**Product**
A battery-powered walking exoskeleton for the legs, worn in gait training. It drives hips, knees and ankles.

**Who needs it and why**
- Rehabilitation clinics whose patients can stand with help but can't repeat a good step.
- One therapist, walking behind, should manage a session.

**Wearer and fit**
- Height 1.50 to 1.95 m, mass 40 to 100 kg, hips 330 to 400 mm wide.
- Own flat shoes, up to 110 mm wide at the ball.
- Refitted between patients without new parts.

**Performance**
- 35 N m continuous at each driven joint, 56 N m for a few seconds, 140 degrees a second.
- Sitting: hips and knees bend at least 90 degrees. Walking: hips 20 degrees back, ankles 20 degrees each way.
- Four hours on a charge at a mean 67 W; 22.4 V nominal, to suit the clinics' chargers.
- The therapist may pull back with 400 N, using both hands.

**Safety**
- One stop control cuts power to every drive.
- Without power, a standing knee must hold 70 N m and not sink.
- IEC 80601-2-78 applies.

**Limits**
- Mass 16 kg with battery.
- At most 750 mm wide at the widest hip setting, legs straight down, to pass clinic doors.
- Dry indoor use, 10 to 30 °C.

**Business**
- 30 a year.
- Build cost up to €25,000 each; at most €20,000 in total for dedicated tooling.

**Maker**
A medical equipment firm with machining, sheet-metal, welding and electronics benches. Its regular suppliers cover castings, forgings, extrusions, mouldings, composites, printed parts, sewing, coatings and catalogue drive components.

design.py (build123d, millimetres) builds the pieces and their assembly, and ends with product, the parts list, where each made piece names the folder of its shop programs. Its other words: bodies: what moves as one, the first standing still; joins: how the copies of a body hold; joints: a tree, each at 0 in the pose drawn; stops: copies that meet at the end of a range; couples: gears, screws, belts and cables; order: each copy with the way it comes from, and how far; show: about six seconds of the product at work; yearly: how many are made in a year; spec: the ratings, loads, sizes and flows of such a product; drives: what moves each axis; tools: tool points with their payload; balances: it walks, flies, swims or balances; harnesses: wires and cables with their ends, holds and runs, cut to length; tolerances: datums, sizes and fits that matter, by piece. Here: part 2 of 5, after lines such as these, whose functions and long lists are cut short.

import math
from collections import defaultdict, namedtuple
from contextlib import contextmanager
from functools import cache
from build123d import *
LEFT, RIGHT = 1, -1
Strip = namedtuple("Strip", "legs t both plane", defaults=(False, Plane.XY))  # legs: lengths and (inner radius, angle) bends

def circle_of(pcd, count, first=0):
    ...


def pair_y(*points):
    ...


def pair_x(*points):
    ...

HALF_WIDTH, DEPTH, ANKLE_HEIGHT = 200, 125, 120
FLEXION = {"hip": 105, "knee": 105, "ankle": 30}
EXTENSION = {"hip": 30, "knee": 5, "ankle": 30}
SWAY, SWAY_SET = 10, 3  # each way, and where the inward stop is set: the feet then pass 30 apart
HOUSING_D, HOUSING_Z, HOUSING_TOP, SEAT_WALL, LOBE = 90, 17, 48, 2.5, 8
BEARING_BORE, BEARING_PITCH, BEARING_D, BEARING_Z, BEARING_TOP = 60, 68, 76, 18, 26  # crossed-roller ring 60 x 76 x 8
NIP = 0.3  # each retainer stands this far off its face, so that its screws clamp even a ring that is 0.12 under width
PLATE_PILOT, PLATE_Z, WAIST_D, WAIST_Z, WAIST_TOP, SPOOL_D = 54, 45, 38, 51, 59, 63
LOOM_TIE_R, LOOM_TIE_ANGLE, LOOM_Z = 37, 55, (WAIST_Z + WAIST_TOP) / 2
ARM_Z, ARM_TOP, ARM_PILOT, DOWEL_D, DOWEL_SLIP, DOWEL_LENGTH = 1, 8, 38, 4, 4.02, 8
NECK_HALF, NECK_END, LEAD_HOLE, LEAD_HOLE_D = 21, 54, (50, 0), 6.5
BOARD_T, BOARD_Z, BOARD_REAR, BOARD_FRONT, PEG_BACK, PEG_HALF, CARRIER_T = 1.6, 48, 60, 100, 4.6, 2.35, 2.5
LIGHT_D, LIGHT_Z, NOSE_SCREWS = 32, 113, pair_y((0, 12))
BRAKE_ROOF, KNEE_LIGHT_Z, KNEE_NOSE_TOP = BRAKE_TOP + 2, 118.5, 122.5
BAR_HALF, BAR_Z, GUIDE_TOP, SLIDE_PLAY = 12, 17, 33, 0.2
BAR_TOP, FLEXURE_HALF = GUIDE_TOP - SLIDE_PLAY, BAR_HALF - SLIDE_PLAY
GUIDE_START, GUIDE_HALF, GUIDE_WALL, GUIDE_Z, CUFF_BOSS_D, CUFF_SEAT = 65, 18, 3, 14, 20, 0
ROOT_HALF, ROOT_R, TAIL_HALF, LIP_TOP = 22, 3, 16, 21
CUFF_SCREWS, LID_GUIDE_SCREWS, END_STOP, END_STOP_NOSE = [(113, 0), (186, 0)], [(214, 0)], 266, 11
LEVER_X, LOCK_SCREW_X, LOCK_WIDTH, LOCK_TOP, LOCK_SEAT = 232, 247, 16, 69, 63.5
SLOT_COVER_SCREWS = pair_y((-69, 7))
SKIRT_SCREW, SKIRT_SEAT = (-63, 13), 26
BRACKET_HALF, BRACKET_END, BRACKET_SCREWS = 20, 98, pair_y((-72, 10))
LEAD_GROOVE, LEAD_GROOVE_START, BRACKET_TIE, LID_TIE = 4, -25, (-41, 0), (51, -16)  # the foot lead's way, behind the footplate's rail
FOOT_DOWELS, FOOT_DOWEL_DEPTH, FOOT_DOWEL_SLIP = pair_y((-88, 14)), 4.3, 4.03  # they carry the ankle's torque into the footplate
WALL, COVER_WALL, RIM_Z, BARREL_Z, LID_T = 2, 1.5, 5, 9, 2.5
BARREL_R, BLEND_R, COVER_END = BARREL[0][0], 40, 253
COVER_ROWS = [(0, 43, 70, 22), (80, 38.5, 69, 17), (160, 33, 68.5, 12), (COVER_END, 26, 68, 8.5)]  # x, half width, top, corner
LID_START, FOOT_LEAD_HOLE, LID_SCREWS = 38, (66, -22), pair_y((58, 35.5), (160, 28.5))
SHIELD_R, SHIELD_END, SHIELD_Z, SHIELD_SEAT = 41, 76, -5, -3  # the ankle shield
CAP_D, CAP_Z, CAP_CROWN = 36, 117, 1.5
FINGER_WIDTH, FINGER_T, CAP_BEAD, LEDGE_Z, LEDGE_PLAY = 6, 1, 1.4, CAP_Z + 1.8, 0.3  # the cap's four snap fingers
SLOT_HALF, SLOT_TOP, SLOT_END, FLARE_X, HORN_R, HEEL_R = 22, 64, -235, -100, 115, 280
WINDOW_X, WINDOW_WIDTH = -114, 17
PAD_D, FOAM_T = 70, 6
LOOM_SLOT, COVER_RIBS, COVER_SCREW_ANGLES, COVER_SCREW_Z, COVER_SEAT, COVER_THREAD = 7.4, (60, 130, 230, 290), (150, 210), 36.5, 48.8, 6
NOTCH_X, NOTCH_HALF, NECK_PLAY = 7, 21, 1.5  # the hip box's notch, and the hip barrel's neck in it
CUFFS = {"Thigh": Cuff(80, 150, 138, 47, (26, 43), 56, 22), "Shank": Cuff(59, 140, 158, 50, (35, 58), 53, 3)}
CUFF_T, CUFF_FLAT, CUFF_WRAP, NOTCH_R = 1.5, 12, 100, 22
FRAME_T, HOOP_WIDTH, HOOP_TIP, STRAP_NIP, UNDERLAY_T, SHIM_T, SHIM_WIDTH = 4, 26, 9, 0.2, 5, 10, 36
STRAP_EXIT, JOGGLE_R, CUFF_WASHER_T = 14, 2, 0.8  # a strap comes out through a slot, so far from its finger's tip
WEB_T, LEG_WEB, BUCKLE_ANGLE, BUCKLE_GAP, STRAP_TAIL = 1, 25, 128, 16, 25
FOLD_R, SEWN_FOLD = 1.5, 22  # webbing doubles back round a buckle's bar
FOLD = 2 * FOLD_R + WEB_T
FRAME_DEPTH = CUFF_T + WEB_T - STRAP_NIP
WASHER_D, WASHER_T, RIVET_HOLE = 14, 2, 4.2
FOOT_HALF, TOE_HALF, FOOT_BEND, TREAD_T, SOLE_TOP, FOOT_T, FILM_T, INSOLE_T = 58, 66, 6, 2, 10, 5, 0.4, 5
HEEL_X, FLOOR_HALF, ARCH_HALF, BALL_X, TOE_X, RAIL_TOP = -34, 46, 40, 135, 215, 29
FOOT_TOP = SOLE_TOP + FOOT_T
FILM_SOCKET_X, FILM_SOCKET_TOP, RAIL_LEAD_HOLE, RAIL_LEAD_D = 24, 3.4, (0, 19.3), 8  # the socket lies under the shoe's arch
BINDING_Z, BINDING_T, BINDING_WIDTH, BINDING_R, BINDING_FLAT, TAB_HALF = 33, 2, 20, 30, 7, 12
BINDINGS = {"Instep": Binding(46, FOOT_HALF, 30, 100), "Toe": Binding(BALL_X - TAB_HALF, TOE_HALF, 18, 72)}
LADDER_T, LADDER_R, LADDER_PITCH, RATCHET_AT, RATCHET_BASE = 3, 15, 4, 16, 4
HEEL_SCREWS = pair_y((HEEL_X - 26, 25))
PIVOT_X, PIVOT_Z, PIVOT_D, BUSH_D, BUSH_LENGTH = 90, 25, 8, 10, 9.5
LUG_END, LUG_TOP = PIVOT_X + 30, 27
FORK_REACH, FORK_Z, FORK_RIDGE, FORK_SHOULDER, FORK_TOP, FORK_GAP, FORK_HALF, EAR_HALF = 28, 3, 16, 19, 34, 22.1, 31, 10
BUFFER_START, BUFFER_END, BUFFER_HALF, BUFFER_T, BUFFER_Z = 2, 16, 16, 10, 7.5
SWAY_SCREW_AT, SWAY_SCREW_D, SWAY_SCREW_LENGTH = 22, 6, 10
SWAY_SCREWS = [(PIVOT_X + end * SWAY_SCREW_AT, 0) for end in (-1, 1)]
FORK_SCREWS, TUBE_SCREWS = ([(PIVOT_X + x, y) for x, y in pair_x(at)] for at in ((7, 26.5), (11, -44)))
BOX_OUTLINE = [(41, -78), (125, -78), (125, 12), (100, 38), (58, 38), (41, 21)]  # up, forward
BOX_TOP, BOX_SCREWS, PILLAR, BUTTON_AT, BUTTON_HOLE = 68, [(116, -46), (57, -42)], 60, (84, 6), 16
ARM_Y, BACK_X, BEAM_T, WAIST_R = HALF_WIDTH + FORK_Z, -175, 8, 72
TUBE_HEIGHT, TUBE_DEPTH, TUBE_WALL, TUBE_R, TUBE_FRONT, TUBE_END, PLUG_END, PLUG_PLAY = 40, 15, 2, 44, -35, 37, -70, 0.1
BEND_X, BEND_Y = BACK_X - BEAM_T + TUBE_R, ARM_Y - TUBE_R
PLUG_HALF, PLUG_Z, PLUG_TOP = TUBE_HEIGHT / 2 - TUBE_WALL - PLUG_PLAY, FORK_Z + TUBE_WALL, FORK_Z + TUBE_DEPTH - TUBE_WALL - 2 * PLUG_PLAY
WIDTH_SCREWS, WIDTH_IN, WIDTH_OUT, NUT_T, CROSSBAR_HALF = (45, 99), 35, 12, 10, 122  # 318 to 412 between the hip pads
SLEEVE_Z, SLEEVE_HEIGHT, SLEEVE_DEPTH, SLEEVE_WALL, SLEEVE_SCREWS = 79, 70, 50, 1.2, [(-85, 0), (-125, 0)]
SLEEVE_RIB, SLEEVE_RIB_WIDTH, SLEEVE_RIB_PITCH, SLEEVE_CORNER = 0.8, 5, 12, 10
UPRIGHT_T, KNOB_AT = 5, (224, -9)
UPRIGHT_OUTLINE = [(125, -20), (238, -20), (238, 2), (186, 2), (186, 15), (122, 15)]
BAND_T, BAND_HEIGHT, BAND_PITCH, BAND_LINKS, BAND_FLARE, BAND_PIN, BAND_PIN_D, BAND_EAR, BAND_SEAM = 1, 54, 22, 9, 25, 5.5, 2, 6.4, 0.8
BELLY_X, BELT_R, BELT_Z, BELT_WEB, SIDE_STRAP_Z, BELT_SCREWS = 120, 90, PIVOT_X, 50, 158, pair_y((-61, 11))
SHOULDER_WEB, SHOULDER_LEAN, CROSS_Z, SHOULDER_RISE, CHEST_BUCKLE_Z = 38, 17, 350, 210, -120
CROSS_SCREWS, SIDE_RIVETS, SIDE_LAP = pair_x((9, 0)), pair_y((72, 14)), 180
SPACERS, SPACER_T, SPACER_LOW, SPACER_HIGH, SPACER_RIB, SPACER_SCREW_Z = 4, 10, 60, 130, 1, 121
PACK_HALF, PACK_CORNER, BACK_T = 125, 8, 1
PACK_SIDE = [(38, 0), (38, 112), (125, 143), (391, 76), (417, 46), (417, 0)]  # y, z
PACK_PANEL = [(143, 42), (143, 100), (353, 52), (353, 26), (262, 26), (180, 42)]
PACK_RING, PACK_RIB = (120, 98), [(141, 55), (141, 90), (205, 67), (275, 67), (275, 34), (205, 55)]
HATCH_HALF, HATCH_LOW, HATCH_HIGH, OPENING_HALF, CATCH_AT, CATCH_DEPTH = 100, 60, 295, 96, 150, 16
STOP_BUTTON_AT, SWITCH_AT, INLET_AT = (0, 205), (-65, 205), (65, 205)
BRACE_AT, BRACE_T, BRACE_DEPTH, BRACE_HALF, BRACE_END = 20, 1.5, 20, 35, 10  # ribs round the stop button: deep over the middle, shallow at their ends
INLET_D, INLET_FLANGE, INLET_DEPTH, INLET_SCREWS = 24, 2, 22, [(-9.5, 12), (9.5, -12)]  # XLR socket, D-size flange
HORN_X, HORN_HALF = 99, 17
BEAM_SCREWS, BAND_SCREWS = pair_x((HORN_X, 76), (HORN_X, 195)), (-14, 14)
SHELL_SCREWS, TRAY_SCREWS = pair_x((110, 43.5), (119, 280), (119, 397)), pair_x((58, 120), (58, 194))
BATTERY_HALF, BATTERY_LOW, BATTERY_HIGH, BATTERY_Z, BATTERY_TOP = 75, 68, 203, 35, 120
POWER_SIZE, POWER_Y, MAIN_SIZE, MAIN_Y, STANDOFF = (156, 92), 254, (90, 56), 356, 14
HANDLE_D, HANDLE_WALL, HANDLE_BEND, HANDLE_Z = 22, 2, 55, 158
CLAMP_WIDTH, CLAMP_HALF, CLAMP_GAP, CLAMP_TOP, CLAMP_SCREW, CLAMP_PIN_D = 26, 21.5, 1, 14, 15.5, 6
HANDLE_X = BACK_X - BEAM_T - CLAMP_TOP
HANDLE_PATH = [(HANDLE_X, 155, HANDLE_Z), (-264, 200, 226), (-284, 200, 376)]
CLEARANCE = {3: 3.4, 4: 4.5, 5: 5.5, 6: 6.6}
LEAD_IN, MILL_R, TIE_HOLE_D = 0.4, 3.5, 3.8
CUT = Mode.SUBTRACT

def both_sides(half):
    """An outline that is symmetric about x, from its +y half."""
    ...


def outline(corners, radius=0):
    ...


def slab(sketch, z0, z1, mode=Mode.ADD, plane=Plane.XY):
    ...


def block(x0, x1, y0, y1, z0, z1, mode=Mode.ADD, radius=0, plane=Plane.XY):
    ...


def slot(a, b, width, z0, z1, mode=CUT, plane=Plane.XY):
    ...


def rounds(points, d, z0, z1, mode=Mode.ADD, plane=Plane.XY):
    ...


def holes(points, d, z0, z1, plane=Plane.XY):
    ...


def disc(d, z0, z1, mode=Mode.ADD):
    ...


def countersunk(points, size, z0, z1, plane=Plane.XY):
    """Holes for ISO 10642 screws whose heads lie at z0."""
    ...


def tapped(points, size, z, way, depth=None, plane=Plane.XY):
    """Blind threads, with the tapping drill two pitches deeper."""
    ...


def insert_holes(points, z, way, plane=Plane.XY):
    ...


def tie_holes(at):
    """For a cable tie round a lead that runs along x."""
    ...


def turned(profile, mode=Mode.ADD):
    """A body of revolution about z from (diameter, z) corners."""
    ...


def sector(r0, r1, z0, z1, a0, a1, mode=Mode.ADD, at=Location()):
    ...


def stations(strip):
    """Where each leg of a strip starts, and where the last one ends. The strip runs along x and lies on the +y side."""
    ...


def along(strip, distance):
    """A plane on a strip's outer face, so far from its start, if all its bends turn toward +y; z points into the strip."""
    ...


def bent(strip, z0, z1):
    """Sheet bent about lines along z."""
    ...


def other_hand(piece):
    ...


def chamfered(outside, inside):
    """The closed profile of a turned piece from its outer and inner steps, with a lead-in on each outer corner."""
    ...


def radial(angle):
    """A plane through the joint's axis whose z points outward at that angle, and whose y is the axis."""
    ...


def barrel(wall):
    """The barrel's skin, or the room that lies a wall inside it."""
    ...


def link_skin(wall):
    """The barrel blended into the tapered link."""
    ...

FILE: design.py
def nose():
    """The cap's seat with its snap groove, and the floor that is screwed to the rotor guard."""
    floor, mouth = LIGHT_Z + BOARD_T, CAP_D + 0.4
    disc(CAP_D + 5, floor, DEPTH - 0.5)
    turned([(0, CAP_Z), (mouth + CAP_BEAD, CAP_Z), (mouth + CAP_BEAD, LEDGE_Z + LEDGE_PLAY), (mouth, LEDGE_Z + LEDGE_PLAY), (mouth, DEPTH - 0.6), (mouth + 3.2, DEPTH + 1), (0, DEPTH + 1)], CUT)
    block(-CAP_D / 2 - 1.5, 0, -2, 2, CAP_Z, DEPTH + 1, CUT)  # a blade prises the cap out here
    rounds(pair_x(*pair_y((CAP_D / 2 - 1, FINGER_WIDTH / 2 + 2))), 3, floor, LEDGE_Z + 1)  # pips keep a hook at that slot
    block(-14, 14, -7, 7, floor, CAP_Z, CUT, 3)
    holes(NOSE_SCREWS, CLEARANCE[3], floor, CAP_Z)


def knee_nose():
    """The same seat over the brake: the floor stands within the cap's fingers, which pass it in four windows and hook under the rim"""
    ledge, floor, mouth, half = LEDGE_Z + LEDGE_PLAY, KNEE_LIGHT_Z + BOARD_T, CAP_D + 0.4, math.degrees((FINGER_WIDTH + 1) / CAP_D)
    disc(CAP_D + 5, ledge, DEPTH - 0.5)
    disc(mouth, ledge, floor, CUT)
    turned([(0, KNEE_NOSE_TOP), (mouth, KNEE_NOSE_TOP), (mouth, DEPTH - 0.6), (mouth + 3.2, DEPTH + 1), (0, DEPTH + 1)], CUT)
    for angle in range(0, 360, 90):
        sector(LIGHT_D / 2, mouth / 2, floor, KNEE_NOSE_TOP, angle - half, angle + half, CUT)
    block(-CAP_D / 2 - 1.5, -CAP_D / 2, -2, 2, ledge, DEPTH + 1, CUT)  # a blade prises the cap out here
    rounds(circle_of(CAP_D - 6, 4, 45), 4, floor, DEPTH - CAP_CROWN)  # the cap seats on these
    block(-14, 14, -7, 7, floor, KNEE_NOSE_TOP, CUT, 3)
    countersunk(NOSE_SCREWS, 3, KNEE_NOSE_TOP, floor)


def loom_slot(joint):
    """The loom's way out of a barrel whose output flexes toward +y, too narrow for a finger, and the slit through which the cover slips over it."""
    sector(40, 60, LOOM_Z - LOOM_SLOT / 2, LOOM_Z + LOOM_SLOT / 2, 170 - FLEXION[joint], 190 + EXTENSION[joint], CUT)
    block(-60, -40, -3, 3, 0, LOOM_Z, CUT)


@cache
def tapered_cover():
    with BuildPart() as part:
        add(link_skin(0))
        split(bisect_by=Plane.XY.offset(RIM_Z))
        add(link_skin(COVER_WALL), mode=CUT)
        block(-60, LID_START - 1, -60, 60, 0, BARREL_Z, CUT)
        slot((LEVER_X, 0), (COVER_END + 5, 0), WINDOW_WIDTH, 60, 75)
        rounds(LID_SCREWS, 8, RIM_Z, RIM_Z + 9)
        insert_holes(LID_SCREWS, RIM_Z, 1)
    return part.part


def make_shank_cover():
    with BuildPart() as part:
        add(tapered_cover())
        nose()
    return part.part


@cache
def make_right_thigh_cover():
    with BuildPart() as part:
        add(tapered_cover())
        knee_nose()
        loom_slot("knee")
    return part.part


def make_left_thigh_cover():
    return other_hand(make_right_thigh_cover())


def swayed(angle):
    """A hip's frame, turned outward about its sideways pivot."""
    return Pos(PIVOT_X, 0, PIVOT_Z) * Rot(0, angle, 0) * Pos(-PIVOT_X, 0, -PIVOT_Z)


def neck_plan(grow):
    """The hip barrel's neck at the roof of the hip box."""
    with BuildSketch(mode=Mode.PRIVATE) as plan:
        with Locations((NOTCH_X, 0)):
            Circle(BARREL_R + grow)
            RectangleRounded(2 * (BARREL_R + grow) + 1, 2 * (NOTCH_HALF + grow), 1 + grow)
    return plan.sketch


@cache
def make_left_hip_cover():
    """Its neck is curved about the sideways pivot, so that the gap to the hip box stays too narrow for a finger all through the sway."""
    wall = BEARING_D / 2 + SEAT_WALL + 0.2
    rib = outline([(wall + 0.8, HOUSING_Z - NIP), (BARREL_R - 1, HOUSING_Z - NIP), (BARREL_R - 1, WAIST_Z), (wall, GUIDE_TOP), (wall, HOUSING_Z + 1)])
    neck = Pos(0, 0, BOX_TOP + 1) * (neck_plan(0) & outline(both_sides([(60, 37), (38, 37), (10, 43)])))
    with BuildPart() as part:
        add(barrel(0))
        split(bisect_by=Plane.XY.offset(BARREL_Z))
        revolve(swayed(-SWAY - 6) * neck, Axis((PIVOT_X, 0, PIVOT_Z), (0, 1, 0)), SWAY + 9)
        extrude(swayed(3) * neck, WALL, dir=(0, 0, 1))
        add(barrel(COVER_WALL), mode=CUT)
        nose()
        for angle in COVER_RIBS:  # they centre it on the housing's wall between the lobes, and stand on the bearing retainer
            slab(rib, -1.5, 1.5, plane=Plane.XZ.rotated((0, 0, angle)))
        for angle in COVER_SCREW_ANGLES:  # on two lobes, behind the slotted cover
            rounds([(0, COVER_SCREW_Z)], 9, HOUSING_D / 2, BARREL_R - 1, plane=radial(angle))
            holes([(0, COVER_SCREW_Z)], 7, COVER_SEAT, BARREL_R + 1, radial(angle))
            countersunk([(0, COVER_SCREW_Z)], 3, COVER_SEAT, HOUSING_D / 2, radial(angle))
        block(30, 60, -26, 26, 0, WAIST_TOP + 3, CUT)
        loom_slot("hip")
    return part.part


def make_right_hip_cover():
    return other_hand(make_left_hip_cover())


def make_joint_cap():
    """Two fingers hook squarely. A blade frees one of them; the beads of the two side fingers slope both ways and follow."""
    under, r, tip, arc = DEPTH - CAP_CROWN, CAP_D / 2, (CAP_D + CAP_BEAD) / 2, math.degrees(2 * FINGER_WIDTH / CAP_D)
    hook, ramp = [(tip, LEDGE_Z), (r, LEDGE_Z)], [(tip, LEDGE_Z - 0.3), (r, LEDGE_Z + 0.4)]
    with BuildPart() as part:
        turned([(0, under), (CAP_D, under), (CAP_D, DEPTH - 0.5), (CAP_D - 1, DEPTH), (0, DEPTH)])
        for k, bead in enumerate((hook, ramp) * 2):
            finger = outline([(r - FINGER_T, CAP_Z), (r - 0.2, CAP_Z), (tip, LEDGE_Z - 0.6), *bead, (r, under), (r - FINGER_T, under)])
            revolve(Rot(0, 0, 90 * k - arc / 2) * (Plane.XZ * finger), Axis.Z, arc)
    return part.part


def slot_skin(wall):
    half = SLOT_HALF - wall
    with BuildPart() as part:
        with BuildSketch():
            with BuildLine():
                horn = JernArc((FLARE_X, half), (1, 0), HORN_R + wall, 36)
                heel = JernArc((FLARE_X, -half), (1, 0), HEEL_R + wall, -14)
                Polyline(horn @ 0, (SLOT_END - wall, half), (SLOT_END - wall, -half), heel @ 0)
                Line(horn @ 1, heel @ 1)
            make_face()
        extrude(amount=SLOT_TOP - wall, dir=(0, 0, 1))
        fillet(part.edges().group_by(Axis.Z)[-1].filter_by(lambda e: abs(e.center().Y) > half - 1), 6 - wall)
    return part.part


@cache
def make_slotted_cover_a():
    """For the right thigh and the left shank. Its horn follows the barrel on the side that opens as the joint flexes."""
    with BuildPart() as room:
        add(slot_skin(COVER_WALL))
        for x, y in SLOT_COVER_SCREWS:  # two feet that stand on the bar
            slot((x, y), (x, 6 * y), 8, BAR_TOP, BAR_TOP + 8)
    with BuildPart() as part:
        add(slot_skin(0))
        add(room.part, mode=CUT)
        disc(2 * BARREL_R + 4, 0, SLOT_TOP, CUT)
        slab(outline([(0, 60), (-39, 60), (-39, 0), (-BARREL_R - 2, 0), (-BARREL_R - 7, -40), (0, -40)]), 0, SLOT_TOP, CUT)
        block(SLOT_END, WINDOW_X, -WINDOW_WIDTH / 2, WINDOW_WIDTH / 2, 50, SLOT_TOP, CUT)
        slab(outline([(0, 0), (0, ARM_Z), (FLARE_X + 2, ARM_Z), (WINDOW_X + 2, RIM_Z + 0.6), (SLOT_END, RIM_Z + 0.6), (SLOT_END, 0)]), -40, 40, CUT, Plane.XZ)
        rounds([SKIRT_SCREW], 8, TAIL_HALF, SKIRT_SEAT, plane=Plane.XZ)
        holes([SKIRT_SCREW], CLEARANCE[3], TAIL_HALF, SKIRT_SEAT, Plane.XZ)
        slot((-38, 35), (-54, 26), 3, SLOT_TOP - 8, SLOT_TOP)
        insert_holes(SLOT_COVER_SCREWS, BAR_TOP, 1)
    return part.part


def make_slotted_cover_b():
    return other_hand(make_slotted_cover_a())


def make_link_lid():
    low = RIM_Z - LID_T
    with BuildPart() as part:
        slab(outline(both_sides([(LID_START, 40.5), *[row[:2] for row in COVER_ROWS[1:]]]), 2), low, RIM_Z)
        disc(HOUSING_D + 2, low, RIM_Z, CUT)
        countersunk(LID_SCREWS + LID_GUIDE_SCREWS, 3, low, RIM_Z)
        holes(CUFF_SCREWS, CUFF_BOSS_D + 0.5, low, RIM_Z)
        holes([FOOT_LEAD_HOLE], LEAD_HOLE_D, low, RIM_Z)
        holes(tie_holes(LID_TIE), TIE_HOLE_D, low, RIM_Z)
    return part.part


def make_ankle_shield():
    """Stands still between the ankle and the turning disc; the foot lead crosses the joint beneath it."""
    with BuildPart() as part:
        with BuildSketch(mode=Mode.PRIVATE) as plan:
            Circle(SHIELD_R)
            Polygon(*both_sides([(SHIELD_END, SHIELD_R), (0, SHIELD_R)]), align=None)
            fillet(plan.vertices().group_by(Axis.X)[-1], 14)
        with BuildSketch(mode=Mode.PRIVATE) as room:
            add(plan.sketch)
            offset(amount=-COVER_WALL)
        slab(plan.sketch, SHIELD_Z, RIM_Z - LID_T)
        chamfer(part.edges().group_by(Axis.Z)[0], 1)
        slab(room.sketch, SHIELD_Z + COVER_WALL, RIM_Z, CUT)
        rounds(LID_SCREWS[:2], 9.6, SHIELD_Z + 1, RIM_Z - LID_T)
        disc(HOUSING_D + 2, ARM_Z - 0.6, RIM_Z, CUT)
        holes(LID_SCREWS[:2], 7, SHIELD_Z, SHIELD_SEAT)
        countersunk(LID_SCREWS[:2], 3, SHIELD_SEAT, RIM_Z)
    return part.part


def make_joint_pad():
    with BuildPart() as part:
        disc(PAD_D, ARM_Z - FOAM_T, ARM_Z)
    return part.part


def make_calf_pad():
    """Keeps the link off the head of the fibula."""
    with BuildPart() as part:
        block(-122, -72, -35, 35, ARM_Z - FOAM_T, ARM_Z, radius=10)
    return part.part


# ======== Cuffs ========
def cuff_layer(cuff, depth, t, wrap=CUFF_WRAP):
    return Strip([CUFF_FLAT, (cuff.radius - depth - t, wrap)], t, True, Plane.XY.shift_origin((0, depth, 0)))


def hoop_wrap(cuff):
    return cuff.rivets[-1] + math.degrees(HOOP_TIP / cuff.radius)


def exit_angle(cuff):
    return CUFF_WRAP - math.degrees(STRAP_EXIT / cuff.radius)


def frame_strip(cuff):
    return cuff_layer(cuff, FRAME_DEPTH, FRAME_T, hoop_wrap(cuff))


def cuff_strip(cuff):
    return cuff_layer(cuff, 0, CUFF_T)


def underlay_strip(cuff):
    return cuff_layer(cuff, CUFF_T, UNDERLAY_T)


def liner_strip(cuff):
    return cuff_layer(cuff, CUFF_T + UNDERLAY_T, FOAM_T)


def shim_strip(cuff):
    return cuff_layer(cuff, CUFF_T + UNDERLAY_T + FOAM_T, SHIM_T, 80)


def on_cuff(cuff, angle, side=1):
    """A plane on a strap's outer face, so many degrees round the front (side 1) or the back; z points outward, y along the limb."""
    way = Vector(0, -1).rotate(Axis.Z, side * angle)
    centre = Vector(side * CUFF_FLAT, cuff.radius)
    return Plane(centre + way * (cuff.radius + WEB_T), x_dir=way.rotate(Axis.Z, 90), z_dir=way)


def cuff_screws(cuff):
    return [(0, cuff.middle - x) for x, _ in CUFF_SCREWS]


def rivet_holes(cuff):
    for angle in cuff.rivets:
        for side in (1, -1):
            holes(pair_y((0, cuff.strap_z)), RIVET_HOLE, -8, 0, on_cuff(cuff, angle, side))


def cuff_frame(cuff):
    """Inside the shell: a spine on the link's bosses, and an open saddle under each strap, which seats a thigh of 185 or a calf of 130.
    Beyond it the straps close the shell's thin fingers on a limb of any size"""
    edge = cuff.strap_z - HOOP_WIDTH / 2
    with BuildPart() as part:
        bent(frame_strip(cuff), -edge - HOOP_WIDTH, edge + HOOP_WIDTH)
        for side in (1, -1):
            block(side * (CUFF_FLAT - 2), side * 120, -edge, edge, -100, 1, CUT, 6, Plane.XZ)
        fillet(part.edges().filter_by(lambda e: abs(e.length - FRAME_T) < 0.01 and e.center().Y > 25), 9)
        countersunk(cuff_screws(cuff), 5, -FRAME_DEPTH - FRAME_T, 0, Plane.XZ)
        rivet_holes(cuff)
    return part.part


def make_thigh_cuff_frame():
    return cuff_frame(CUFFS["Thigh"])


def make_shank_cuff_frame():
    return cuff_frame(CUFFS["Shank"])

def fingered(cuff, strip, r):
    """A cuff's shell or pad: each end is notched into two fingers, one for each strap."""
    centre = cuff.notch + math.degrees(r / cuff.radius)
    with BuildPart() as part:
        bent(strip._replace(both=False), -cuff.height / 2, cuff.height / 2)
        for depth in (-20, 0):
            with BuildSketch(on_cuff(cuff, centre).offset(depth)):
                Ellipse(r * (1 + depth / (cuff.radius + WEB_T)), r)
        loft(mode=CUT)
        sector(20, 100, -r, r, centre - 90, 45, CUT, Pos(CUFF_FLAT, cuff.radius))
        tip = on_cuff(cuff, CUFF_WRAP)
        fillet(part.edges().filter_by(lambda e: abs(e.length - strip.t) < 0.01 and abs(tip.to_local_coords(e.center()).X) < 0.01), 10)
        mirror(about=Plane.YZ)
    return part.part


def strap_windows(cuff, width, a0, a1):
    """Cuts a cuff's layer along both straps, from one angle to another round the front and the back."""
    for z in (cuff.strap_z, -cuff.strap_z):
        for turn in (0, 180):
            sector(20, 100, z - width / 2, z + width / 2, a0 - 90, a1 - 90, CUT, Rot(0, turn, 0) * Pos(CUFF_FLAT, cuff.radius))


def cuff_shell(cuff):
    """The rivets draw it onto the frame, and nip the ends of the straps between the two."""
    out, step = exit_angle(cuff), math.degrees(1 / cuff.radius)
    with BuildPart() as part:
        add(fingered(cuff, cuff_strip(cuff), NOTCH_R))
        holes(cuff_screws(cuff), CUFF_BOSS_D + 0.5, -CUFF_T, 0, Plane.XZ)  # under the link
        rivet_holes(cuff)
        strap_windows(cuff, LEG_WEB + 2, out - step, out + 5.5 * step)
        for side in (1, -1):
            holes(pair_y((0, cuff.strap_z - 8), (0, cuff.strap_z + 8)), 3, -8, 0, on_cuff(cuff, out - 9 * step, side))
    return part.part


def make_thigh_cuff():
    return cuff_shell(CUFFS["Thigh"])


def make_shank_cuff():
    return cuff_shell(CUFFS["Shank"])


def cuff_underlay(cuff):
    """Fills the shell level with the frame, so that the whole cuff bears on the limb."""
    spine = cuff.strap_z + HOOP_WIDTH / 2 + 0.5
    with BuildPart() as part:
        add(fingered(cuff, underlay_strip(cuff), cuff.slit))
        strap_windows(cuff, HOOP_WIDTH + 1, 0, hoop_wrap(cuff) + 0.5)
        block(-CUFF_FLAT - 2.5, CUFF_FLAT + 2.5, -1, 20, -spine, cuff.height, CUT)
    return part.part


def make_thigh_underlay():
    return cuff_underlay(CUFFS["Thigh"])


def make_shank_underlay():
    return cuff_underlay(CUFFS["Shank"])


def cuff_shim(cuff):
    """Takes 20 off the cuff's width at the lower strap, where the limb is slimmer; it peels out for a stout one"""
    with BuildPart() as part:
        bent(shim_strip(cuff), -SHIM_WIDTH / 2, SHIM_WIDTH / 2)
    return part.part


def make_thigh_shim():
    return cuff_shim(CUFFS["Thigh"])


def make_shank_shim():
    return cuff_shim(CUFFS["Shank"])


def cuff_liner(cuff):
    return fingered(cuff, liner_strip(cuff), cuff.slit)


def make_thigh_liner():
    return cuff_liner(CUFFS["Thigh"])


def make_shank_liner():
    return cuff_liner(CUFFS["Shank"])


def strap_strip(cuff, side):
    """The webbing from its rivets under the shell, out through the finger's slot and round the buckle's bar:
    the front strap (side 1) is sewn back on itself, the back strap has its spare length."""
    def corner(a, b, across):
        return math.degrees(math.acos((a * a + b * b - across * across) / (2 * a * b)))

    radius, sunk, link = cuff.radius, CUFF_T + WEB_T, 2 * JOGGLE_R + WEB_T
    gap, first = math.degrees(BUCKLE_GAP / radius), cuff.rivets[0] - math.degrees(STRAP_TAIL / radius)
    over, under = radius - CUFF_T + JOGGLE_R, radius - JOGGLE_R  # the centres of the joggle's two bends
    rise, out = corner(over, link, under), exit_angle(cuff) + corner(over, under, link)
    legs = [(radius - sunk, side * (exit_angle(cuff) - first)), (JOGGLE_R, -side * rise), (JOGGLE_R, side * (rise + out - exit_angle(cuff)))]
    if side == 1:
        start = on_cuff(cuff, first).offset(-sunk)
        legs += [(radius, BUCKLE_ANGLE - gap - out), (FOLD_R, -180), (radius + FOLD, -math.degrees(SEWN_FOLD / radius))]
    else:
        inner = 180 - BUCKLE_ANGLE - gap
        start = on_cuff(cuff, first, -1).offset(-sunk - WEB_T)
        legs += [(radius, out - 180), 2 * CUFF_FLAT, (radius, -inner), (FOLD_R, 180), (radius + FOLD, inner), 2 * CUFF_FLAT, (radius + FOLD, 15), 35]
    return Strip(legs, WEB_T, False, Plane(start.origin, x_dir=start.x_dir * side, z_dir=(0, 0, 1)))


def leg_strap(cuff, side):
    with BuildPart() as part:
        bent(strap_strip(cuff, side), -LEG_WEB / 2, LEG_WEB / 2)
        for angle in cuff.rivets:
            holes([(0, 0)], RIVET_HOLE, -6, 0, on_cuff(cuff, angle, side))
    return part.part


def make_strap_washer():
    return make_ring(CLEARANCE[4], WASHER_D, 0, WASHER_T)


def make_thigh_front_strap():
    return leg_strap(CUFFS["Thigh"], 1)


def make_thigh_back_strap():
    return leg_strap(CUFFS["Thigh"], -1)


def make_shank_front_strap():
    return leg_strap(CUFFS["Shank"], 1)


def make_shank_back_strap():
    return leg_strap(CUFFS["Shank"], -1)


# ======== Feet ========
def foot_strip(binding, side=LEFT):
    """The footplate's section at a binding: the outer rail runs straight, and the inner tab gives the width."""
    return Strip([binding.half - FOOT_T - FOOT_BEND, (FOOT_BEND, 90), 40], FOOT_T, True, Plane.YZ.shift_origin((0, side * (FOOT_HALF - binding.half), SOLE_TOP)))


ARCH_X = 85  # between the two sections
RAIL_HOLES, RAIL_DOWELS = ([(y, ANKLE_HEIGHT + x) for x, y in points] for points in (BRACKET_SCREWS, FOOT_DOWELS))


@cache
def make_left_footplate():
    """A rail along the outer edge carries the ankle's torque from the bracket to the ball: 125 MPa at the peak torque."""
    instep, toe = (binding.x for binding in BINDINGS.values())
    top, rail, end, out, post = BINDING_Z + 11, HEEL_X + 4, BALL_X, 80, RAIL_HOLES[0][1] + 11
    with BuildSketch(mode=Mode.PRIVATE) as floor:
        Polygon((end, out), (rail, out), (rail, 0), (HEEL_X, 0), (HEEL_X, -FLOOR_HALF), (instep - TAB_HALF, -ARCH_HALF), (instep - TAB_HALF, -out), (instep + TAB_HALF, -out),
                (instep + TAB_HALF, -ARCH_HALF), (toe - TAB_HALF, -ARCH_HALF), (toe - TAB_HALF, -out), (end, -out), align=None)
        fillet(floor.vertices().filter_by(lambda v: abs(v.Y + ARCH_HALF) < 0.01), FOOT_BEND)
        with Locations((HEEL_X, 0)):
            Circle(FLOOR_HALF)
    with BuildPart() as part:
        bent(foot_strip(BINDINGS["Instep"]), HEEL_X - FLOOR_HALF - 1, ARCH_X)
        bent(foot_strip(BINDINGS["Toe"]), ARCH_X, end)
        slab(floor.sketch, 0, ANKLE_HEIGHT, Mode.INTERSECT)
        with BuildPart(mode=Mode.INTERSECT):
            block(-100, end, -out, out, 0, FOOT_TOP + FOOT_BEND)
            for x in (instep, toe):
                block(x - TAB_HALF, x + TAB_HALF, 0, top, 0, out, radius=8, plane=Plane.XZ)
            side = [(rail, 0), (end, 0), (end, top), (toe - TAB_HALF, top), (toe - TAB_HALF - 8, RAIL_TOP), (instep + TAB_HALF + 20, RAIL_TOP), (instep + TAB_HALF - 2, top),
                    (BRACKET_HALF, top), (BRACKET_HALF, post), (-BRACKET_HALF, post), (-BRACKET_HALF, RAIL_TOP + 8), (rail, RAIL_TOP - 2)]
            slab(outline(side, 7), -out, 0, plane=Plane.XZ)
        holes([(instep, BINDING_Z), (toe, BINDING_Z)], 4, -out, out, Plane.XZ)
        countersunk(RAIL_HOLES, 6, FOOT_T - FOOT_HALF, -FOOT_HALF, Plane.XZ)
        holes(RAIL_DOWELS, FOOT_DOWEL_SLIP, -FOOT_HALF, 0, Plane.XZ)
        holes([RAIL_LEAD_HOLE], RAIL_LEAD_D, -FOOT_HALF, 0, Plane.XZ)  # for the foot lead
        holes(HEEL_SCREWS, 3, SOLE_TOP, FOOT_TOP)
        for x0, x1 in ((-12, 18), (60, 82)):  # on the side that bears least
            slot((x0, -20), (x1, -20), 20, SOLE_TOP, FOOT_TOP)
    return part.part


def make_right_footplate():
    return other_hand(make_left_footplate())


def sole_plan():
    with BuildSketch(mode=Mode.PRIVATE) as plan:
        with BuildLine():
            heel, toe = FLOOR_HALF + 2, TOE_HALF - 6
            back = ThreePointArc((HEEL_X, heel), (HEEL_X - heel, 0), (HEEL_X, -heel))
            front = ThreePointArc((TOE_X - toe, -toe), (TOE_X, 0), (TOE_X - toe, toe))
            Line(back @ 1, front @ 0)
            Line(front @ 1, back @ 0)
        make_face()
    return plan.sketch


def make_sole():
    with BuildPart() as part:
        slab(sole_plan(), TREAD_T, SOLE_TOP)
    return part.part


def make_tread():
    with BuildPart() as part:
        slab(sole_plan(), 0, TREAD_T)
        for x in range(HEEL_X - 20, TOE_X - 25, 20):
            for side in (1, -1):
                slot((x, side * 18), (x, side * 70), 7, 0, TREAD_T)
    return part.part


def make_toe_pad():
    with BuildPart() as part:
        slab(sole_plan(), SOLE_TOP, FOOT_TOP + INSOLE_T)
        split(bisect_by=Plane.YZ.offset(BALL_X + 1))
    return part.part


def make_insole():
    """Peels out to bare the force film and its plug"""
    with BuildPart() as part:
        slab(outline(both_sides([(HEEL_X - 26, 26), (BALL_X - 1, ARCH_HALF + 2)]), 22), -INSOLE_T / 2, INSOLE_T / 2)
        for a, b in (((FILM_SOCKET_X + 3, 0), (10, 0)), ((10, 0), (0, 10)), ((0, 10), (0, ARCH_HALF))):
            slot(a, b, 10, -INSOLE_T, INSOLE_T)
    return part.part


def make_heel_cup():
    with BuildPart() as part:
        with BuildSketch(Plane.YZ.offset(HEEL_X)):
            with BuildLine():
                outer = ThreePointArc((FLOOR_HALF, FOOT_TOP), (FLOOR_HALF, 50), (FLOOR_HALF + 9, 90))
                inner = ThreePointArc((FLOOR_HALF - 3.5, FOOT_TOP + 4), (FLOOR_HALF - 3, 50), (FLOOR_HALF + 6, 90))
                Polyline(outer @ 0, (30, FOOT_TOP), (30, FOOT_TOP + 4), inner @ 0)
                Line(outer @ 1, inner @ 1)
            make_face()
        revolve(axis=Axis((HEEL_X, 0, 0), (0, 0, 1)), revolution_arc=180)
        slab(outline([(HEEL_X - 3, -20), (HEEL_X - 3, 68), (-120, 98), (-120, -20)], 18), -70, 70, Mode.INTERSECT, Plane.XZ)
        countersunk(HEEL_SCREWS, 3, FOOT_TOP + 4, FOOT_TOP)
    return part.part


def arch_of(binding):
    """The lengths of a foot strap's upright leg, from its end, and of its slanted one."""
    run = binding.half - BINDING_FLAT - BINDING_R
    return binding.height - BINDING_R - BINDING_T - run + BINDING_WIDTH / 2, run * math.sqrt(2)


def binding_strip(binding):
    """From the right tab over the foot to the ratchet."""
    (upright, slant), bend = arch_of(binding), (BINDING_R, 45)
    start = Plane((-binding.half - BINDING_T, binding.height + BINDING_WIDTH / 2, 0), x_dir=(0, -1, 0), z_dir=(0, 0, 1))
    return Strip([upright, bend, slant, bend, 2 * BINDING_FLAT, bend, RATCHET_AT + 12], BINDING_T, False, start)


RATCHET = Plane(stations(Strip([BINDING_FLAT, (BINDING_R, 45), RATCHET_AT], BINDING_T))[-1] * Rot(90, 0, 180))  # x up the slant, z outward


def round_ends(part, strip, radius):
    ends = [Plane(strip.plane.location * place) for place in (stations(strip)[0], stations(strip)[-1])]
    fillet(part.edges().filter_by(lambda e: abs(e.length - strip.t) < 0.01 and any(abs(end.to_local_coords(e.center()).X) < 0.01 for end in ends)), radius)


def foot_strap(binding):
    """Its row of holes brings the pad over the middle of any shoe."""
    strip = binding_strip(binding)
    with BuildPart() as part:
        bent(strip, -BINDING_WIDTH / 2, BINDING_WIDTH / 2)
        round_ends(part, strip, 9)
        for k in range(5):
            holes([(0, 0)], CLEARANCE[4], -1, 3, along(strip, BINDING_WIDTH / 2 + 10 * k))
        holes([(0, 0)], CLEARANCE[4], -BINDING_T, 0, RATCHET)
    return part.part


def make_instep_strap():
    return foot_strap(BINDINGS["Instep"])


def make_toe_strap():
    return foot_strap(BINDINGS["Toe"])


FOOT_PAD_STRIP = Strip([BINDING_FLAT, (BINDING_R - 4, 45), 28], 4, True, Plane.XY.shift_origin((0, BINDING_T, 0)))


def make_strap_pad():
    with BuildPart() as part:
        bent(FOOT_PAD_STRIP, -20, 20)
        fillet(part.edges().filter_by(lambda e: abs(e.length - FOOT_PAD_STRIP.t) < 0.01 and abs(e.center().X) > 40), 8)
        holes([(0, 0)], 8, -8, 0, RATCHET)
    return part.part


# ======== Pelvis ========
def sway_plane(end):
    """The lug's underside at one end of its sway; x runs from the pivot to the side that has come down."""
    return Plane(Pos(PIVOT_X, 0, PIVOT_Z) * Rot(0, 0, 90 - 90 * end) * Rot(0, SWAY, 0) * Pos(0, 0, HOUSING_Z - PIVOT_Z))


def make_hip_fork():
    """The lug rocks on two preloaded buffers, up to a stop screw each way; with a screw backed out it lies flat on the land.
    The plug at the rear is bonded and screwed into the pelvic arm."""
    half = [(PLUG_HALF, PLUG_END), (PLUG_HALF, TUBE_FRONT + 3), (FORK_REACH, -FORK_GAP + 2), (FORK_REACH, 14), (EAR_HALF + 2, FORK_HALF)]
    with BuildPart() as part:
        slab(outline([(PIVOT_X + x, y) for x, y in [*half, *[(-x, y) for x, y in reversed(half)]]], MILL_R + 2), FORK_Z, FORK_TOP)
        for end in (1, -1):
            block(PIVOT_X + end * EAR_HALF, PIVOT_X + end * 40, PLUG_END, FORK_HALF, FORK_SHOULDER, FORK_TOP, CUT)
            block(0, 40, -FORK_GAP, FORK_GAP, 0, 20, CUT, plane=sway_plane(end))
        block(PIVOT_X - BUFFER_END - 1.5, PIVOT_X + BUFFER_END + 1.5, -BUFFER_HALF - 1.5, BUFFER_HALF + 1.5, BUFFER_Z, FORK_TOP, CUT, 5.5)
        holes(SWAY_SCREWS, SWAY_SCREW_D, FORK_Z, FORK_RIDGE)
        block(0, LUG_END, -FORK_GAP, FORK_GAP, FORK_RIDGE, FORK_TOP, CUT)
        for z0, z1 in ((0, PLUG_Z), (PLUG_TOP, FORK_TOP)):
            block(0, LUG_END, PLUG_END, -FORK_HALF, z0, z1, CUT)
        chamfer(part.edges().filter_by(Axis.Z).filter_by(lambda e: abs(abs(e.center().Y) - FORK_GAP) < 0.01 and e.center().Z > FORK_SHOULDER), 0.8)
        holes([(PIVOT_X, PIVOT_Z)], PIVOT_D, -FORK_HALF, FORK_HALF, Plane.XZ)
        slot((PIVOT_X, TUBE_FRONT - 12), (PIVOT_X, PLUG_END + 9), 11, 0, PLUG_TOP)
        tapped(FORK_SCREWS, 5, FORK_Z, 1)
        holes(TUBE_SCREWS, 5, 0, PLUG_TOP)
        holes(ARM_BELT_SCREWS, 4, 0, PLUG_TOP)
    return part.part


def make_buffer():
    with BuildPart() as part:
        block(BUFFER_START, BUFFER_END, -BUFFER_HALF, BUFFER_HALF, 0, BUFFER_T, radius=2)  # 80 Shore A: the pair centres the leg with 2 N m a degree
    return part.part


PIN_PROFILE = chamfered([(PIVOT_D - 0.04, -FORK_HALF - 3, FORK_HALF), (12, FORK_HALF, FORK_HALF + 2)], [(0, -FORK_HALF - 3, FORK_HALF + 2)])
CLIP_D, CLIP_GROOVE, CLIP_Z = 6, 0.8, -FORK_HALF - 0.9  # DIN 6799


def make_pivot_pin():
    with BuildPart() as part:
        turned(PIN_PROFILE)
        sector(CLIP_D / 2, PIVOT_D, CLIP_Z, CLIP_Z + CLIP_GROOVE, 0, 360, CUT)
    return part.part


def side_plane(side):
    """A hip's frame in the pelvis, before it sways."""
    return Plane((0, side * HALF_WIDTH, 0), x_dir=(0, 0, 1), z_dir=(0, side, 0))


BACK = Plane((BACK_X, 0, 0), x_dir=(0, -1, 0), z_dir=(-1, 0, 0))
BOX_REAR, BELT_Y = BOX_OUTLINE[0][1], ARM_Y - UPRIGHT_T
ARM_SLEEVE_SCREWS = [(SLEEVE_Z + z, x) for x, z in SLEEVE_SCREWS]
ARM_BELT_SCREWS = [(BELT_Z + z, x) for x, z in BELT_SCREWS]
NUT_HOLES, NUT_THREADS = [(-y, PIVOT_X) for y in WIDTH_SCREWS], pair_x(((WIDTH_SCREWS[1] - WIDTH_SCREWS[0]) / 2, 0))


def arm_corners(side):
    x, y = BACK_X - BEAM_T - TUBE_DEPTH / 2, ARM_Y + TUBE_DEPTH / 2
    return [Vector(TUBE_FRONT, side * y, PIVOT_X), Vector(x, side * y, PIVOT_X), Vector(x, side * TUBE_END, PIVOT_X)]


@cache
def make_left_pelvic_arm():
    """A box tube, for it takes the hip's torque and the leg's side loads in torsion"""
    plane = side_plane(LEFT)
    with BuildPart() as part:
        with BuildLine() as path:
            FilletPolyline(*arm_corners(LEFT), radius=TUBE_R + TUBE_DEPTH / 2)
        with BuildSketch(Plane(path.line @ 0, x_dir=(0, 0, 1), z_dir=path.line % 0)):
            Rectangle(TUBE_HEIGHT, TUBE_DEPTH)
            Rectangle(TUBE_HEIGHT - 2 * TUBE_WALL, TUBE_DEPTH - 2 * TUBE_WALL, mode=CUT)
        sweep(path=path.line)
        holes(TUBE_SCREWS, CLEARANCE[5], FORK_Z, PLUG_Z, plane)
        holes(ARM_BELT_SCREWS, CLEARANCE[4], FORK_Z, PLUG_Z, plane)
        holes(ARM_SLEEVE_SCREWS, CLEARANCE[3], FORK_Z, FORK_Z + TUBE_DEPTH, plane)
        holes(NUT_HOLES, CLEARANCE[6], BEAM_T, BEAM_T + TUBE_WALL, BACK)
    return part.part


def make_right_pelvic_arm():
    return other_hand(make_left_pelvic_arm())


def make_nut_bar():
    """Lies in the pelvic arm and takes the two screws that set the hip width"""
    reach = NUT_THREADS[0][0]
    end = [(reach + 7, PLUG_HALF - 0.3), (reach - 7, PLUG_HALF - 0.3), (reach - 7, 5)]
    with BuildPart() as part:
        slab(outline(both_sides([*end, *[(-x, y) for x, y in reversed(end)]]), 3), 0, NUT_T)
        holes(NUT_THREADS, 6, 0, NUT_T)
    return part.part


@cache
def make_left_hip_box():
    with BuildPart() as part:
        slab(outline(BOX_OUTLINE, 4), FORK_Z, BOX_TOP)
        fillet(part.edges().group_by(Axis.Z)[-1], 2)
        with BuildSketch(mode=Mode.PRIVATE) as room:
            add(outline(BOX_OUTLINE, 4))
            offset(amount=-COVER_WALL)
        slab(room.sketch, FORK_Z, BOX_TOP - WALL, CUT)
        rounds(BOX_SCREWS, 11, FORK_Z + PILLAR, BOX_TOP - 1)
        countersunk(BOX_SCREWS, 4, BOX_TOP, FORK_Z + PILLAR)
        for angle in (-SWAY, 0, SWAY):
            holes([(0, 0)], 2 * BARREL_R + 2, -20, BOX_TOP + 20, Plane(swayed(angle)))
        slab(neck_plan(NECK_PLAY), BOX_TOP - WALL, BOX_TOP, CUT)
        block(PIVOT_X - TUBE_HEIGHT / 2 - 0.4, PIVOT_X + TUBE_HEIGHT / 2 + 0.4, BOX_REAR, BOX_REAR + 5, FORK_Z, FORK_Z + 34, CUT)  # for the arm and its loom
    return part.part


def make_right_hip_box():
    with BuildPart() as part:
        add(make_left_hip_box())
        holes([BUTTON_AT], BUTTON_HOLE + 0.2, BOX_TOP - WALL, BOX_TOP)
    return other_hand(part.part)


def make_pelvic_sleeve():
    """The ribbed gaiter over the arm and its loom, whose rear end slides into the backpack as the hips are set narrower."""
    def section(grow, start=0):
        with BuildSketch(Plane.YZ.offset(BEND_X), mode=Mode.PRIVATE) as sketch:
            Polygon(*both_sides([(inner + SLEEVE_DEPTH + grow, SLEEVE_HEIGHT / 2 + grow), (inner + start, SLEEVE_HEIGHT / 2 + grow)]), align=None)
            fillet(sketch.vertices().group_by(Axis.X)[-1], SLEEVE_CORNER + grow)
        return sketch.sketch

    inner, axis, straight = BELT_Y, Axis((BEND_X, BEND_Y, 0), (0, 0, 1)), BOX_REAR - BEND_X - 0.5
    ends = [(0, Vector(1, 0, 0), straight, 0), (90, Vector(0, -1, 0), WIDTH_IN, UPRIGHT_T + 2.5)]  # turn, way, length, and how far its edges stand back
    with BuildPart() as part:
        revolve(section(0), axis, 90)
        for angle in range(3, 87, 8):
            revolve(section(SLEEVE_RIB, 2).rotate(axis, angle), axis, 3.5)
        for turn, onward, length, start in ends:
            extrude(section(0, start).rotate(axis, turn), length, dir=onward)
            for at in range(3, int(length) - SLEEVE_RIB_WIDTH, SLEEVE_RIB_PITCH):
                extrude(Pos(onward * at) * section(SLEEVE_RIB, start + 2).rotate(axis, turn), SLEEVE_RIB_WIDTH, dir=onward)
            extrude(section(-SLEEVE_WALL, -1).rotate(axis, turn), length, dir=onward, mode=CUT)
        revolve(section(-SLEEVE_WALL, -1), axis, 90, mode=CUT)
        rounds(SLEEVE_SCREWS, 8, -ARM_Y - TUBE_DEPTH, 1 - inner - SLEEVE_DEPTH, plane=Plane.XZ)
        insert_holes(SLEEVE_SCREWS, -ARM_Y - TUBE_DEPTH, -1, Plane.XZ)
    return part.part


@cache
def make_left_upright():
    """Its foot closes the hip box and splices the fork to the arm."""
    inner, low = FORK_Z - UPRIGHT_T, PIVOT_X - FORK_REACH - 1
    foot = [BOX_OUTLINE[3], (low + 8, BOX_OUTLINE[3][1]), (low, FORK_GAP), (low, -FORK_HALF), (50, -36), (50, -48), (70, BOX_REAR), BOX_OUTLINE[1]]
    with BuildPart() as part:
        slab(outline(UPRIGHT_OUTLINE + foot, 3), inner, FORK_Z)
        block(low + 8, PIVOT_X + 20, -FORK_HALF, 17, inner, FORK_Z, CUT, 8)  # the fork closes this window
        slot(*SWAY_SCREWS, CLEARANCE[SWAY_SCREW_D], inner, FORK_Z)
        countersunk(FORK_SCREWS + TUBE_SCREWS, 5, inner, FORK_Z)
        countersunk(BOX_SCREWS, 4, inner, FORK_Z)
        holes(ARM_BELT_SCREWS, CLEARANCE[4], inner, FORK_Z)
        holes([KNOB_AT], 6, inner, FORK_Z)
    return part.part


def make_right_upright():
    return other_hand(make_left_upright())


def band_pins():
    """The left band's pins from the upright to the horn, each as the frame of the link behind it: x along it, y outward."""
    pins = [Rot(0, 0, BAND_FLARE)]
    for _ in range(BAND_LINKS):
        pins.append(pins[-1] * Pos(BAND_PITCH, 0) * Rot(0, 0, -(90 + BAND_FLARE) / BAND_LINKS))
    first = Plane((BACK_X - BEAM_T - BAND_PIN + pins[-1].position.X, ARM_Y + BAND_PIN, 0), x_dir=(-1, 0, 0), z_dir=(0, 0, -1))
    return [first.location * pin for pin in pins]


BAND_PINS = band_pins()
KNOB_REACH, HORN_REACH = KNOB_AT[1] - BAND_PINS[0].position.X, BAND_PINS[-1].position.Y - HORN_X
OUTER_STRIP, INNER_STRIP = (Strip([BAND_HEIGHT / 2 - inset * BAND_T, (BAND_T, 90), BAND_PIN + BAND_EAR], BAND_T, True, Plane((0, -BAND_PIN, 0), x_dir=(0, 0, -1), z_dir=(1, 0, 0)))
                            for inset in (2, 3))
EAR_HOLES = [(0, 0), (BAND_PITCH, 0)]


def band_link(strip, length, pins):
    """A shallow channel with an ear round each pin. The riveted links follow the hip width."""
    with BuildPart() as plan:
        block(BAND_SEAM, length - BAND_SEAM, -BAND_PIN, 0, -BAND_HEIGHT, BAND_HEIGHT)
        slot((0, 0), (length if pins[1:] else length - BAND_SEAM - BAND_EAR / 2, 0), BAND_EAR, -BAND_HEIGHT, BAND_HEIGHT, Mode.ADD)
    with BuildPart() as part:
        bent(strip, -BAND_EAR, length + BAND_EAR)
        add(plan.part, mode=Mode.INTERSECT)
        holes(pins, BAND_PIN_D + 0.1, -BAND_HEIGHT, BAND_HEIGHT)
    return part.part


def make_outer_band_link():
    return band_link(OUTER_STRIP, BAND_PITCH, EAR_HOLES)


def make_inner_band_link():
    return band_link(INNER_STRIP, BAND_PITCH, EAR_HOLES)


def make_band_end():
    """Serves both ends: the knob takes its large hole, the horn's screws the small ones."""
    with BuildPart() as part:
        add(band_link(OUTER_STRIP, HORN_REACH + 9, EAR_HOLES[:1]))
        holes([(KNOB_REACH, 0)], CLEARANCE[6], 0, BAND_PIN, Plane.XZ)
        holes([(HORN_REACH, z) for z in BAND_SCREWS], CLEARANCE[4], 0, BAND_PIN, Plane.XZ)
    return part.part


BEAM_M6 = pair_x((HORN_X, HANDLE_Z - CLAMP_SCREW), (HORN_X, HANDLE_Z + CLAMP_SCREW))
SHOULDER_ANCHORS = [(x, CROSS_Z + y) for x, y in CROSS_SCREWS]
SPACER_SCREWS = pair_x((HORN_X, SPACER_SCREW_Z))
BEAM_M4 = BEAM_SCREWS + SHOULDER_ANCHORS + SPACER_SCREWS + pair_x(*[(HORN_X, KNOB_AT[0] + z) for z in BAND_SCREWS])


def width_slots(width, z0, z1, mode=CUT):
    for side in (1, -1):
        slot((side * (WIDTH_SCREWS[0] - WIDTH_IN), PIVOT_X), (side * (WIDTH_SCREWS[1] + WIDTH_OUT), PIVOT_X), width, z0, z1, mode)


def make_pelvic_beam():
    """Takes both arms in slots; its horns carry the handlebar and the trunk bands, and close in a yoke that takes the shoulder straps"""
    low, high, neck, top = PIVOT_X - TUBE_HEIGHT / 2, PIVOT_X + TUBE_HEIGHT / 2, HANDLE_Z + CLAMP_HALF, KNOB_AT[0] + 20
    outside = [(CROSSBAR_HALF, low), (CROSSBAR_HALF, high - 10), (HORN_X + HORN_HALF, high + 10), (HORN_X + HORN_HALF, neck), (HORN_X + 9, top), (14, CROSS_Z + 8)]
    inside = [(HORN_X - HORN_HALF, high), (HORN_X - HORN_HALF, HANDLE_Z), (HORN_X - 8, top), (9, CROSS_Z - 8)]
    with BuildPart() as part:
        for half, mode in ((outside, Mode.ADD), (inside, CUT)):
            slab(outline([*half, *[(-x, y) for x, y in reversed(half)]], 8), 0, BEAM_T, mode)
        width_slots(CLEARANCE[6], 0, BEAM_T)
        for points, size in ((BEAM_M6, 6), (BEAM_M4, 4)):
            holes(points, size, 0, BEAM_T)
    return part.part


def handle_corners():
    return [Vector(x, side * y, z) for side in (RIGHT, LEFT) for x, y, z in HANDLE_PATH[::side]]


def make_handlebar():
    with BuildPart() as part:
        with BuildLine() as path:
            FilletPolyline(*handle_corners(), radius=HANDLE_BEND)
        with BuildSketch(Plane(path.line @ 0, z_dir=path.line % 0)):
            Circle(HANDLE_D / 2)
            Circle(HANDLE_D / 2 - HANDLE_WALL, mode=CUT)
        sweep(path=path.line)
        holes(pair_x((HORN_X, HANDLE_Z)), CLAMP_PIN_D, HANDLE_X - HANDLE_D, HANDLE_X + HANDLE_D, Plane.YZ)
    return part.part


def make_handle_clamp():
    """Half of a split clamp. Two M6 draw a pair onto the tube and against the beam; each pair holds 50 N m by friction, and a pin through both halves backs it"""
    with BuildPart() as part:
        block(CLAMP_GAP / 2, CLAMP_TOP, -CLAMP_HALF, CLAMP_HALF, -CLAMP_WIDTH / 2, CLAMP_WIDTH / 2, radius=1)
        disc(HANDLE_D, -CLAMP_WIDTH, CLAMP_WIDTH, CUT)
        holes(pair_x((CLAMP_SCREW, 0)), CLEARANCE[6], 0, CLAMP_TOP, Plane.YZ)
        holes([(0, 0)], CLAMP_PIN_D, 0, CLAMP_TOP, Plane.YZ)
    return part.part


# ======== Backpack ========
def board_holes(size):
    return pair_x(*pair_y((size[0] / 2 - 5, size[1] / 2 - 5)))


STANDOFFS = [(x, y + middle) for size, middle in ((POWER_SIZE, POWER_Y), (MAIN_SIZE, MAIN_Y)) for x, y in board_holes(size)]
SIDE_ANCHORS = pair_x(*[(x, SIDE_STRAP_Z + y) for x, y in SIDE_RIVETS])
LOWER, REAR = (Plane((0, y0, z0), x_dir=(1, 0, 0), z_dir=(0, z0 - z1, y1 - y0)) for (y0, z0), (y1, z1) in zip(PACK_SIDE[1:3], PACK_SIDE[2:4]))


def make_back_plate():
    with BuildPart() as part:
        block(-PACK_HALF, PACK_HALF, PACK_SIDE[0][0], PACK_SIDE[-1][0], -BACK_T, 0, radius=PACK_CORNER)
        holes(SHELL_SCREWS + TRAY_SCREWS, CLEARANCE[3], -BACK_T, 0)
        holes(BEAM_SCREWS + SHOULDER_ANCHORS + SPACER_SCREWS, CLEARANCE[4], -BACK_T, 0)
        width_slots(14, -BACK_T, 0)
        holes(STANDOFFS, 4.2, -BACK_T, 0)
        holes(SIDE_ANCHORS, RIVET_HOLE, -BACK_T, 0)
        for x0, x1, y0, y1 in ((-48, 48, 112, 200), (-108, -52, 308, 395), (52, 108, 308, 395), (-32, 32, 366, 406), (-88, 88, 48, 74)):
            block(x0, x1, y0, y1, -BACK_T, 0, CUT, 12)
    return part.part

@cache
def pack_skin(wall):
    with BuildPart() as part:
        with BuildSketch(Plane.YZ) as side:
            Polygon(*[(y, z or -40) for y, z in reversed(PACK_SIDE)], align=None)
            fillet(side.vertices(), PACK_CORNER + 4)
            if wall:
                offset(amount=-wall)
        extrude(amount=PACK_HALF - wall, both=True)
        fillet(part.edges().filter_by(Axis.X, reverse=True), PACK_CORNER - wall)
        split(bisect_by=Plane.XY)
    return part.part


def hatch_layer(outer, inner, grow):
    """What lies between two depths of the backpack's skin, over the hatch's outline."""
    with BuildPart() as part:
        add(pack_skin(outer))
        add(pack_skin(inner), mode=CUT)
        block(-HATCH_HALF - grow, HATCH_HALF + grow, HATCH_LOW - grow, HATCH_HIGH + grow, 60, 160, Mode.INTERSECT, 6 + grow)
    return part.part


def make_pack_shell():
    def mouth(wall):
        """The collar in which a pelvic sleeve slides."""
        grow = SLEEVE_RIB + 0.6 + wall
        with BuildSketch(mode=Mode.PRIVATE) as sketch:
            with Locations((SLEEVE_Z, 0)):
                Rectangle(SLEEVE_HEIGHT + 2 * grow, BEAM_T - UPRIGHT_T + SLEEVE_DEPTH + grow, align=(Align.CENTER, Align.MIN))
            fillet(sketch.vertices().group_by(Axis.Y)[-1], SLEEVE_CORNER + grow)
        return sketch.sketch

    panel, rib = offset(outline(PACK_PANEL, 6), -4).face(), offset(outline(PACK_RIB, 2), 2.5).face()
    mesh = [(y, z) for row, z in enumerate(range(32, 100, 7)) for y in range(148 + 4 * (row % 2), 352, 8)
            if panel.is_inside((y, z)) and not rib.is_inside((y, z))]
    button, sunk = REAR.location * Pos(*STOP_BUTTON_AT), WALL - 0.5
    brace = both_sides([(-sunk, PACK_HALF - PACK_CORNER / 2), (-PACK_CORNER / 2, PACK_HALF - sunk), (-BRACE_END, PACK_HALF - sunk), (-BRACE_DEPTH, BRACE_HALF)])
    with BuildPart() as part:
        add(pack_skin(0))
        add(pack_skin(WALL), mode=CUT)
        block(-HATCH_HALF, HATCH_HALF, HATCH_LOW, HATCH_HIGH, 60, 160, CUT, 6)
        add(hatch_layer(WALL, 2 * WALL, 3))
        block(-OPENING_HALF, OPENING_HALF, BATTERY_LOW - 3, HATCH_HIGH - 4, 60, 160, CUT, 3)  # open to the battery, its latches, its plug and the blade fuses
        rounds(SHELL_SCREWS, 9, 0, 10)
        insert_holes(SHELL_SCREWS, 0, 1)
        for side in (1, -1):
            skin = side * (PACK_HALF - 0.8), side * PACK_HALF
            block(side * OPENING_HALF, side * (OPENING_HALF + 3), CATCH_AT - 9, CATCH_AT + 9, -CATCH_DEPTH, -WALL - 1, plane=REAR)  # the hatch's catch
            slab(outline(PACK_PANEL, 6) - outline(PACK_RIB, 2), *skin, CUT, Plane.YZ)
            slab(mouth(COVER_WALL), side * (PACK_HALF - 2.5), side * (PACK_HALF + WIDTH_OUT), plane=Plane.YZ)
            slab(mouth(0), side * (PACK_HALF - PACK_CORNER), side * (PACK_HALF + WIDTH_OUT), CUT, Plane.YZ)
            sector(12, 13.2, *skin, 0, 360, CUT, Plane.YZ.location * Pos(*PACK_RING))
            for v in range(20, 80, 12):
                slot((side * 107, v), (side * 114, v + 9), 3.5, -4, 1, plane=REAR)
            for x in range(60, 110, 15):
                slot((side * x, 20), (side * x, 78), 3.5, -PACK_SIDE[0][0] - 3, 0, plane=Plane.XZ)
        holes(mesh, 3, -PACK_HALF, PACK_HALF, Plane.YZ)
        for middle, half, depth in ((HANDLE_Z, HANDLE_D / 2 + 1, 36), (KNOB_AT[0], BAND_HEIGHT / 2 + 1, 18)):
            block(middle - half, middle + half, -10, depth, -PACK_HALF, PACK_HALF, CUT, 2, Plane.YZ)
        for at in (BRACE_AT, -BRACE_AT):  # two long ribs and two short ones take a blow on the stop button to the side walls
            faces = at - BRACE_T / 2, at + BRACE_T / 2
            slab(outline([(x, z) for z, x in brace]), *faces, plane=Plane(button * Plane.XZ.location))
            block(*faces, -BRACE_AT, BRACE_AT, -BRACE_END, -1, plane=Plane(button))
        holes([STOP_BUTTON_AT], 22.3, -4, 1, REAR)  # IEC 60947-5-1 panel hole
        bosses = [(INLET_AT[0] + x, INLET_AT[1] + y) for x, y in INLET_SCREWS]
        rounds(bosses, 8, -6, -1, plane=REAR)
        holes([INLET_AT], INLET_D, -7, 1, REAR)
        insert_holes(bosses, 0, -1, REAR)
        block(SWITCH_AT[0] - 9.6, SWITCH_AT[0] + 9.6, SWITCH_AT[1] - 6.45, SWITCH_AT[1] + 6.45, -4, 1, CUT, plane=REAR)
    return part.part


def make_battery_hatch():
    """Two tongues hook under the opening's sill, two spring fingers catch near the top, and a notch takes a fingertip"""
    tongue = [(30, -1), (33, -1), (33, -7.6), (24, -6.3), (24, -4.4), (30, -5.7)]
    edge = OPENING_HALF - 0.3
    finger = [(edge - WALL, -1), (edge, -1), (edge, 0.1 - CATCH_DEPTH), (edge + 1, -0.9 - CATCH_DEPTH), (edge - 1, -5 - CATCH_DEPTH), (edge - WALL, -5 - CATCH_DEPTH)]
    with BuildPart() as part:
        add(hatch_layer(0, WALL, -0.4))
        slot((-8, HATCH_HIGH), (8, HATCH_HIGH), 22, 60, 160)
        for side in (1, -1):
            slab(outline(tongue), side * (OPENING_HALF - 16), side * (OPENING_HALF - 4), plane=Plane(LOWER.location * Plane.YZ.location))
            slab(outline([(side * x, z) for x, z in finger]), -CATCH_AT - 6, 6 - CATCH_AT, plane=Plane(REAR.location * Plane.XZ.location))
    return part.part
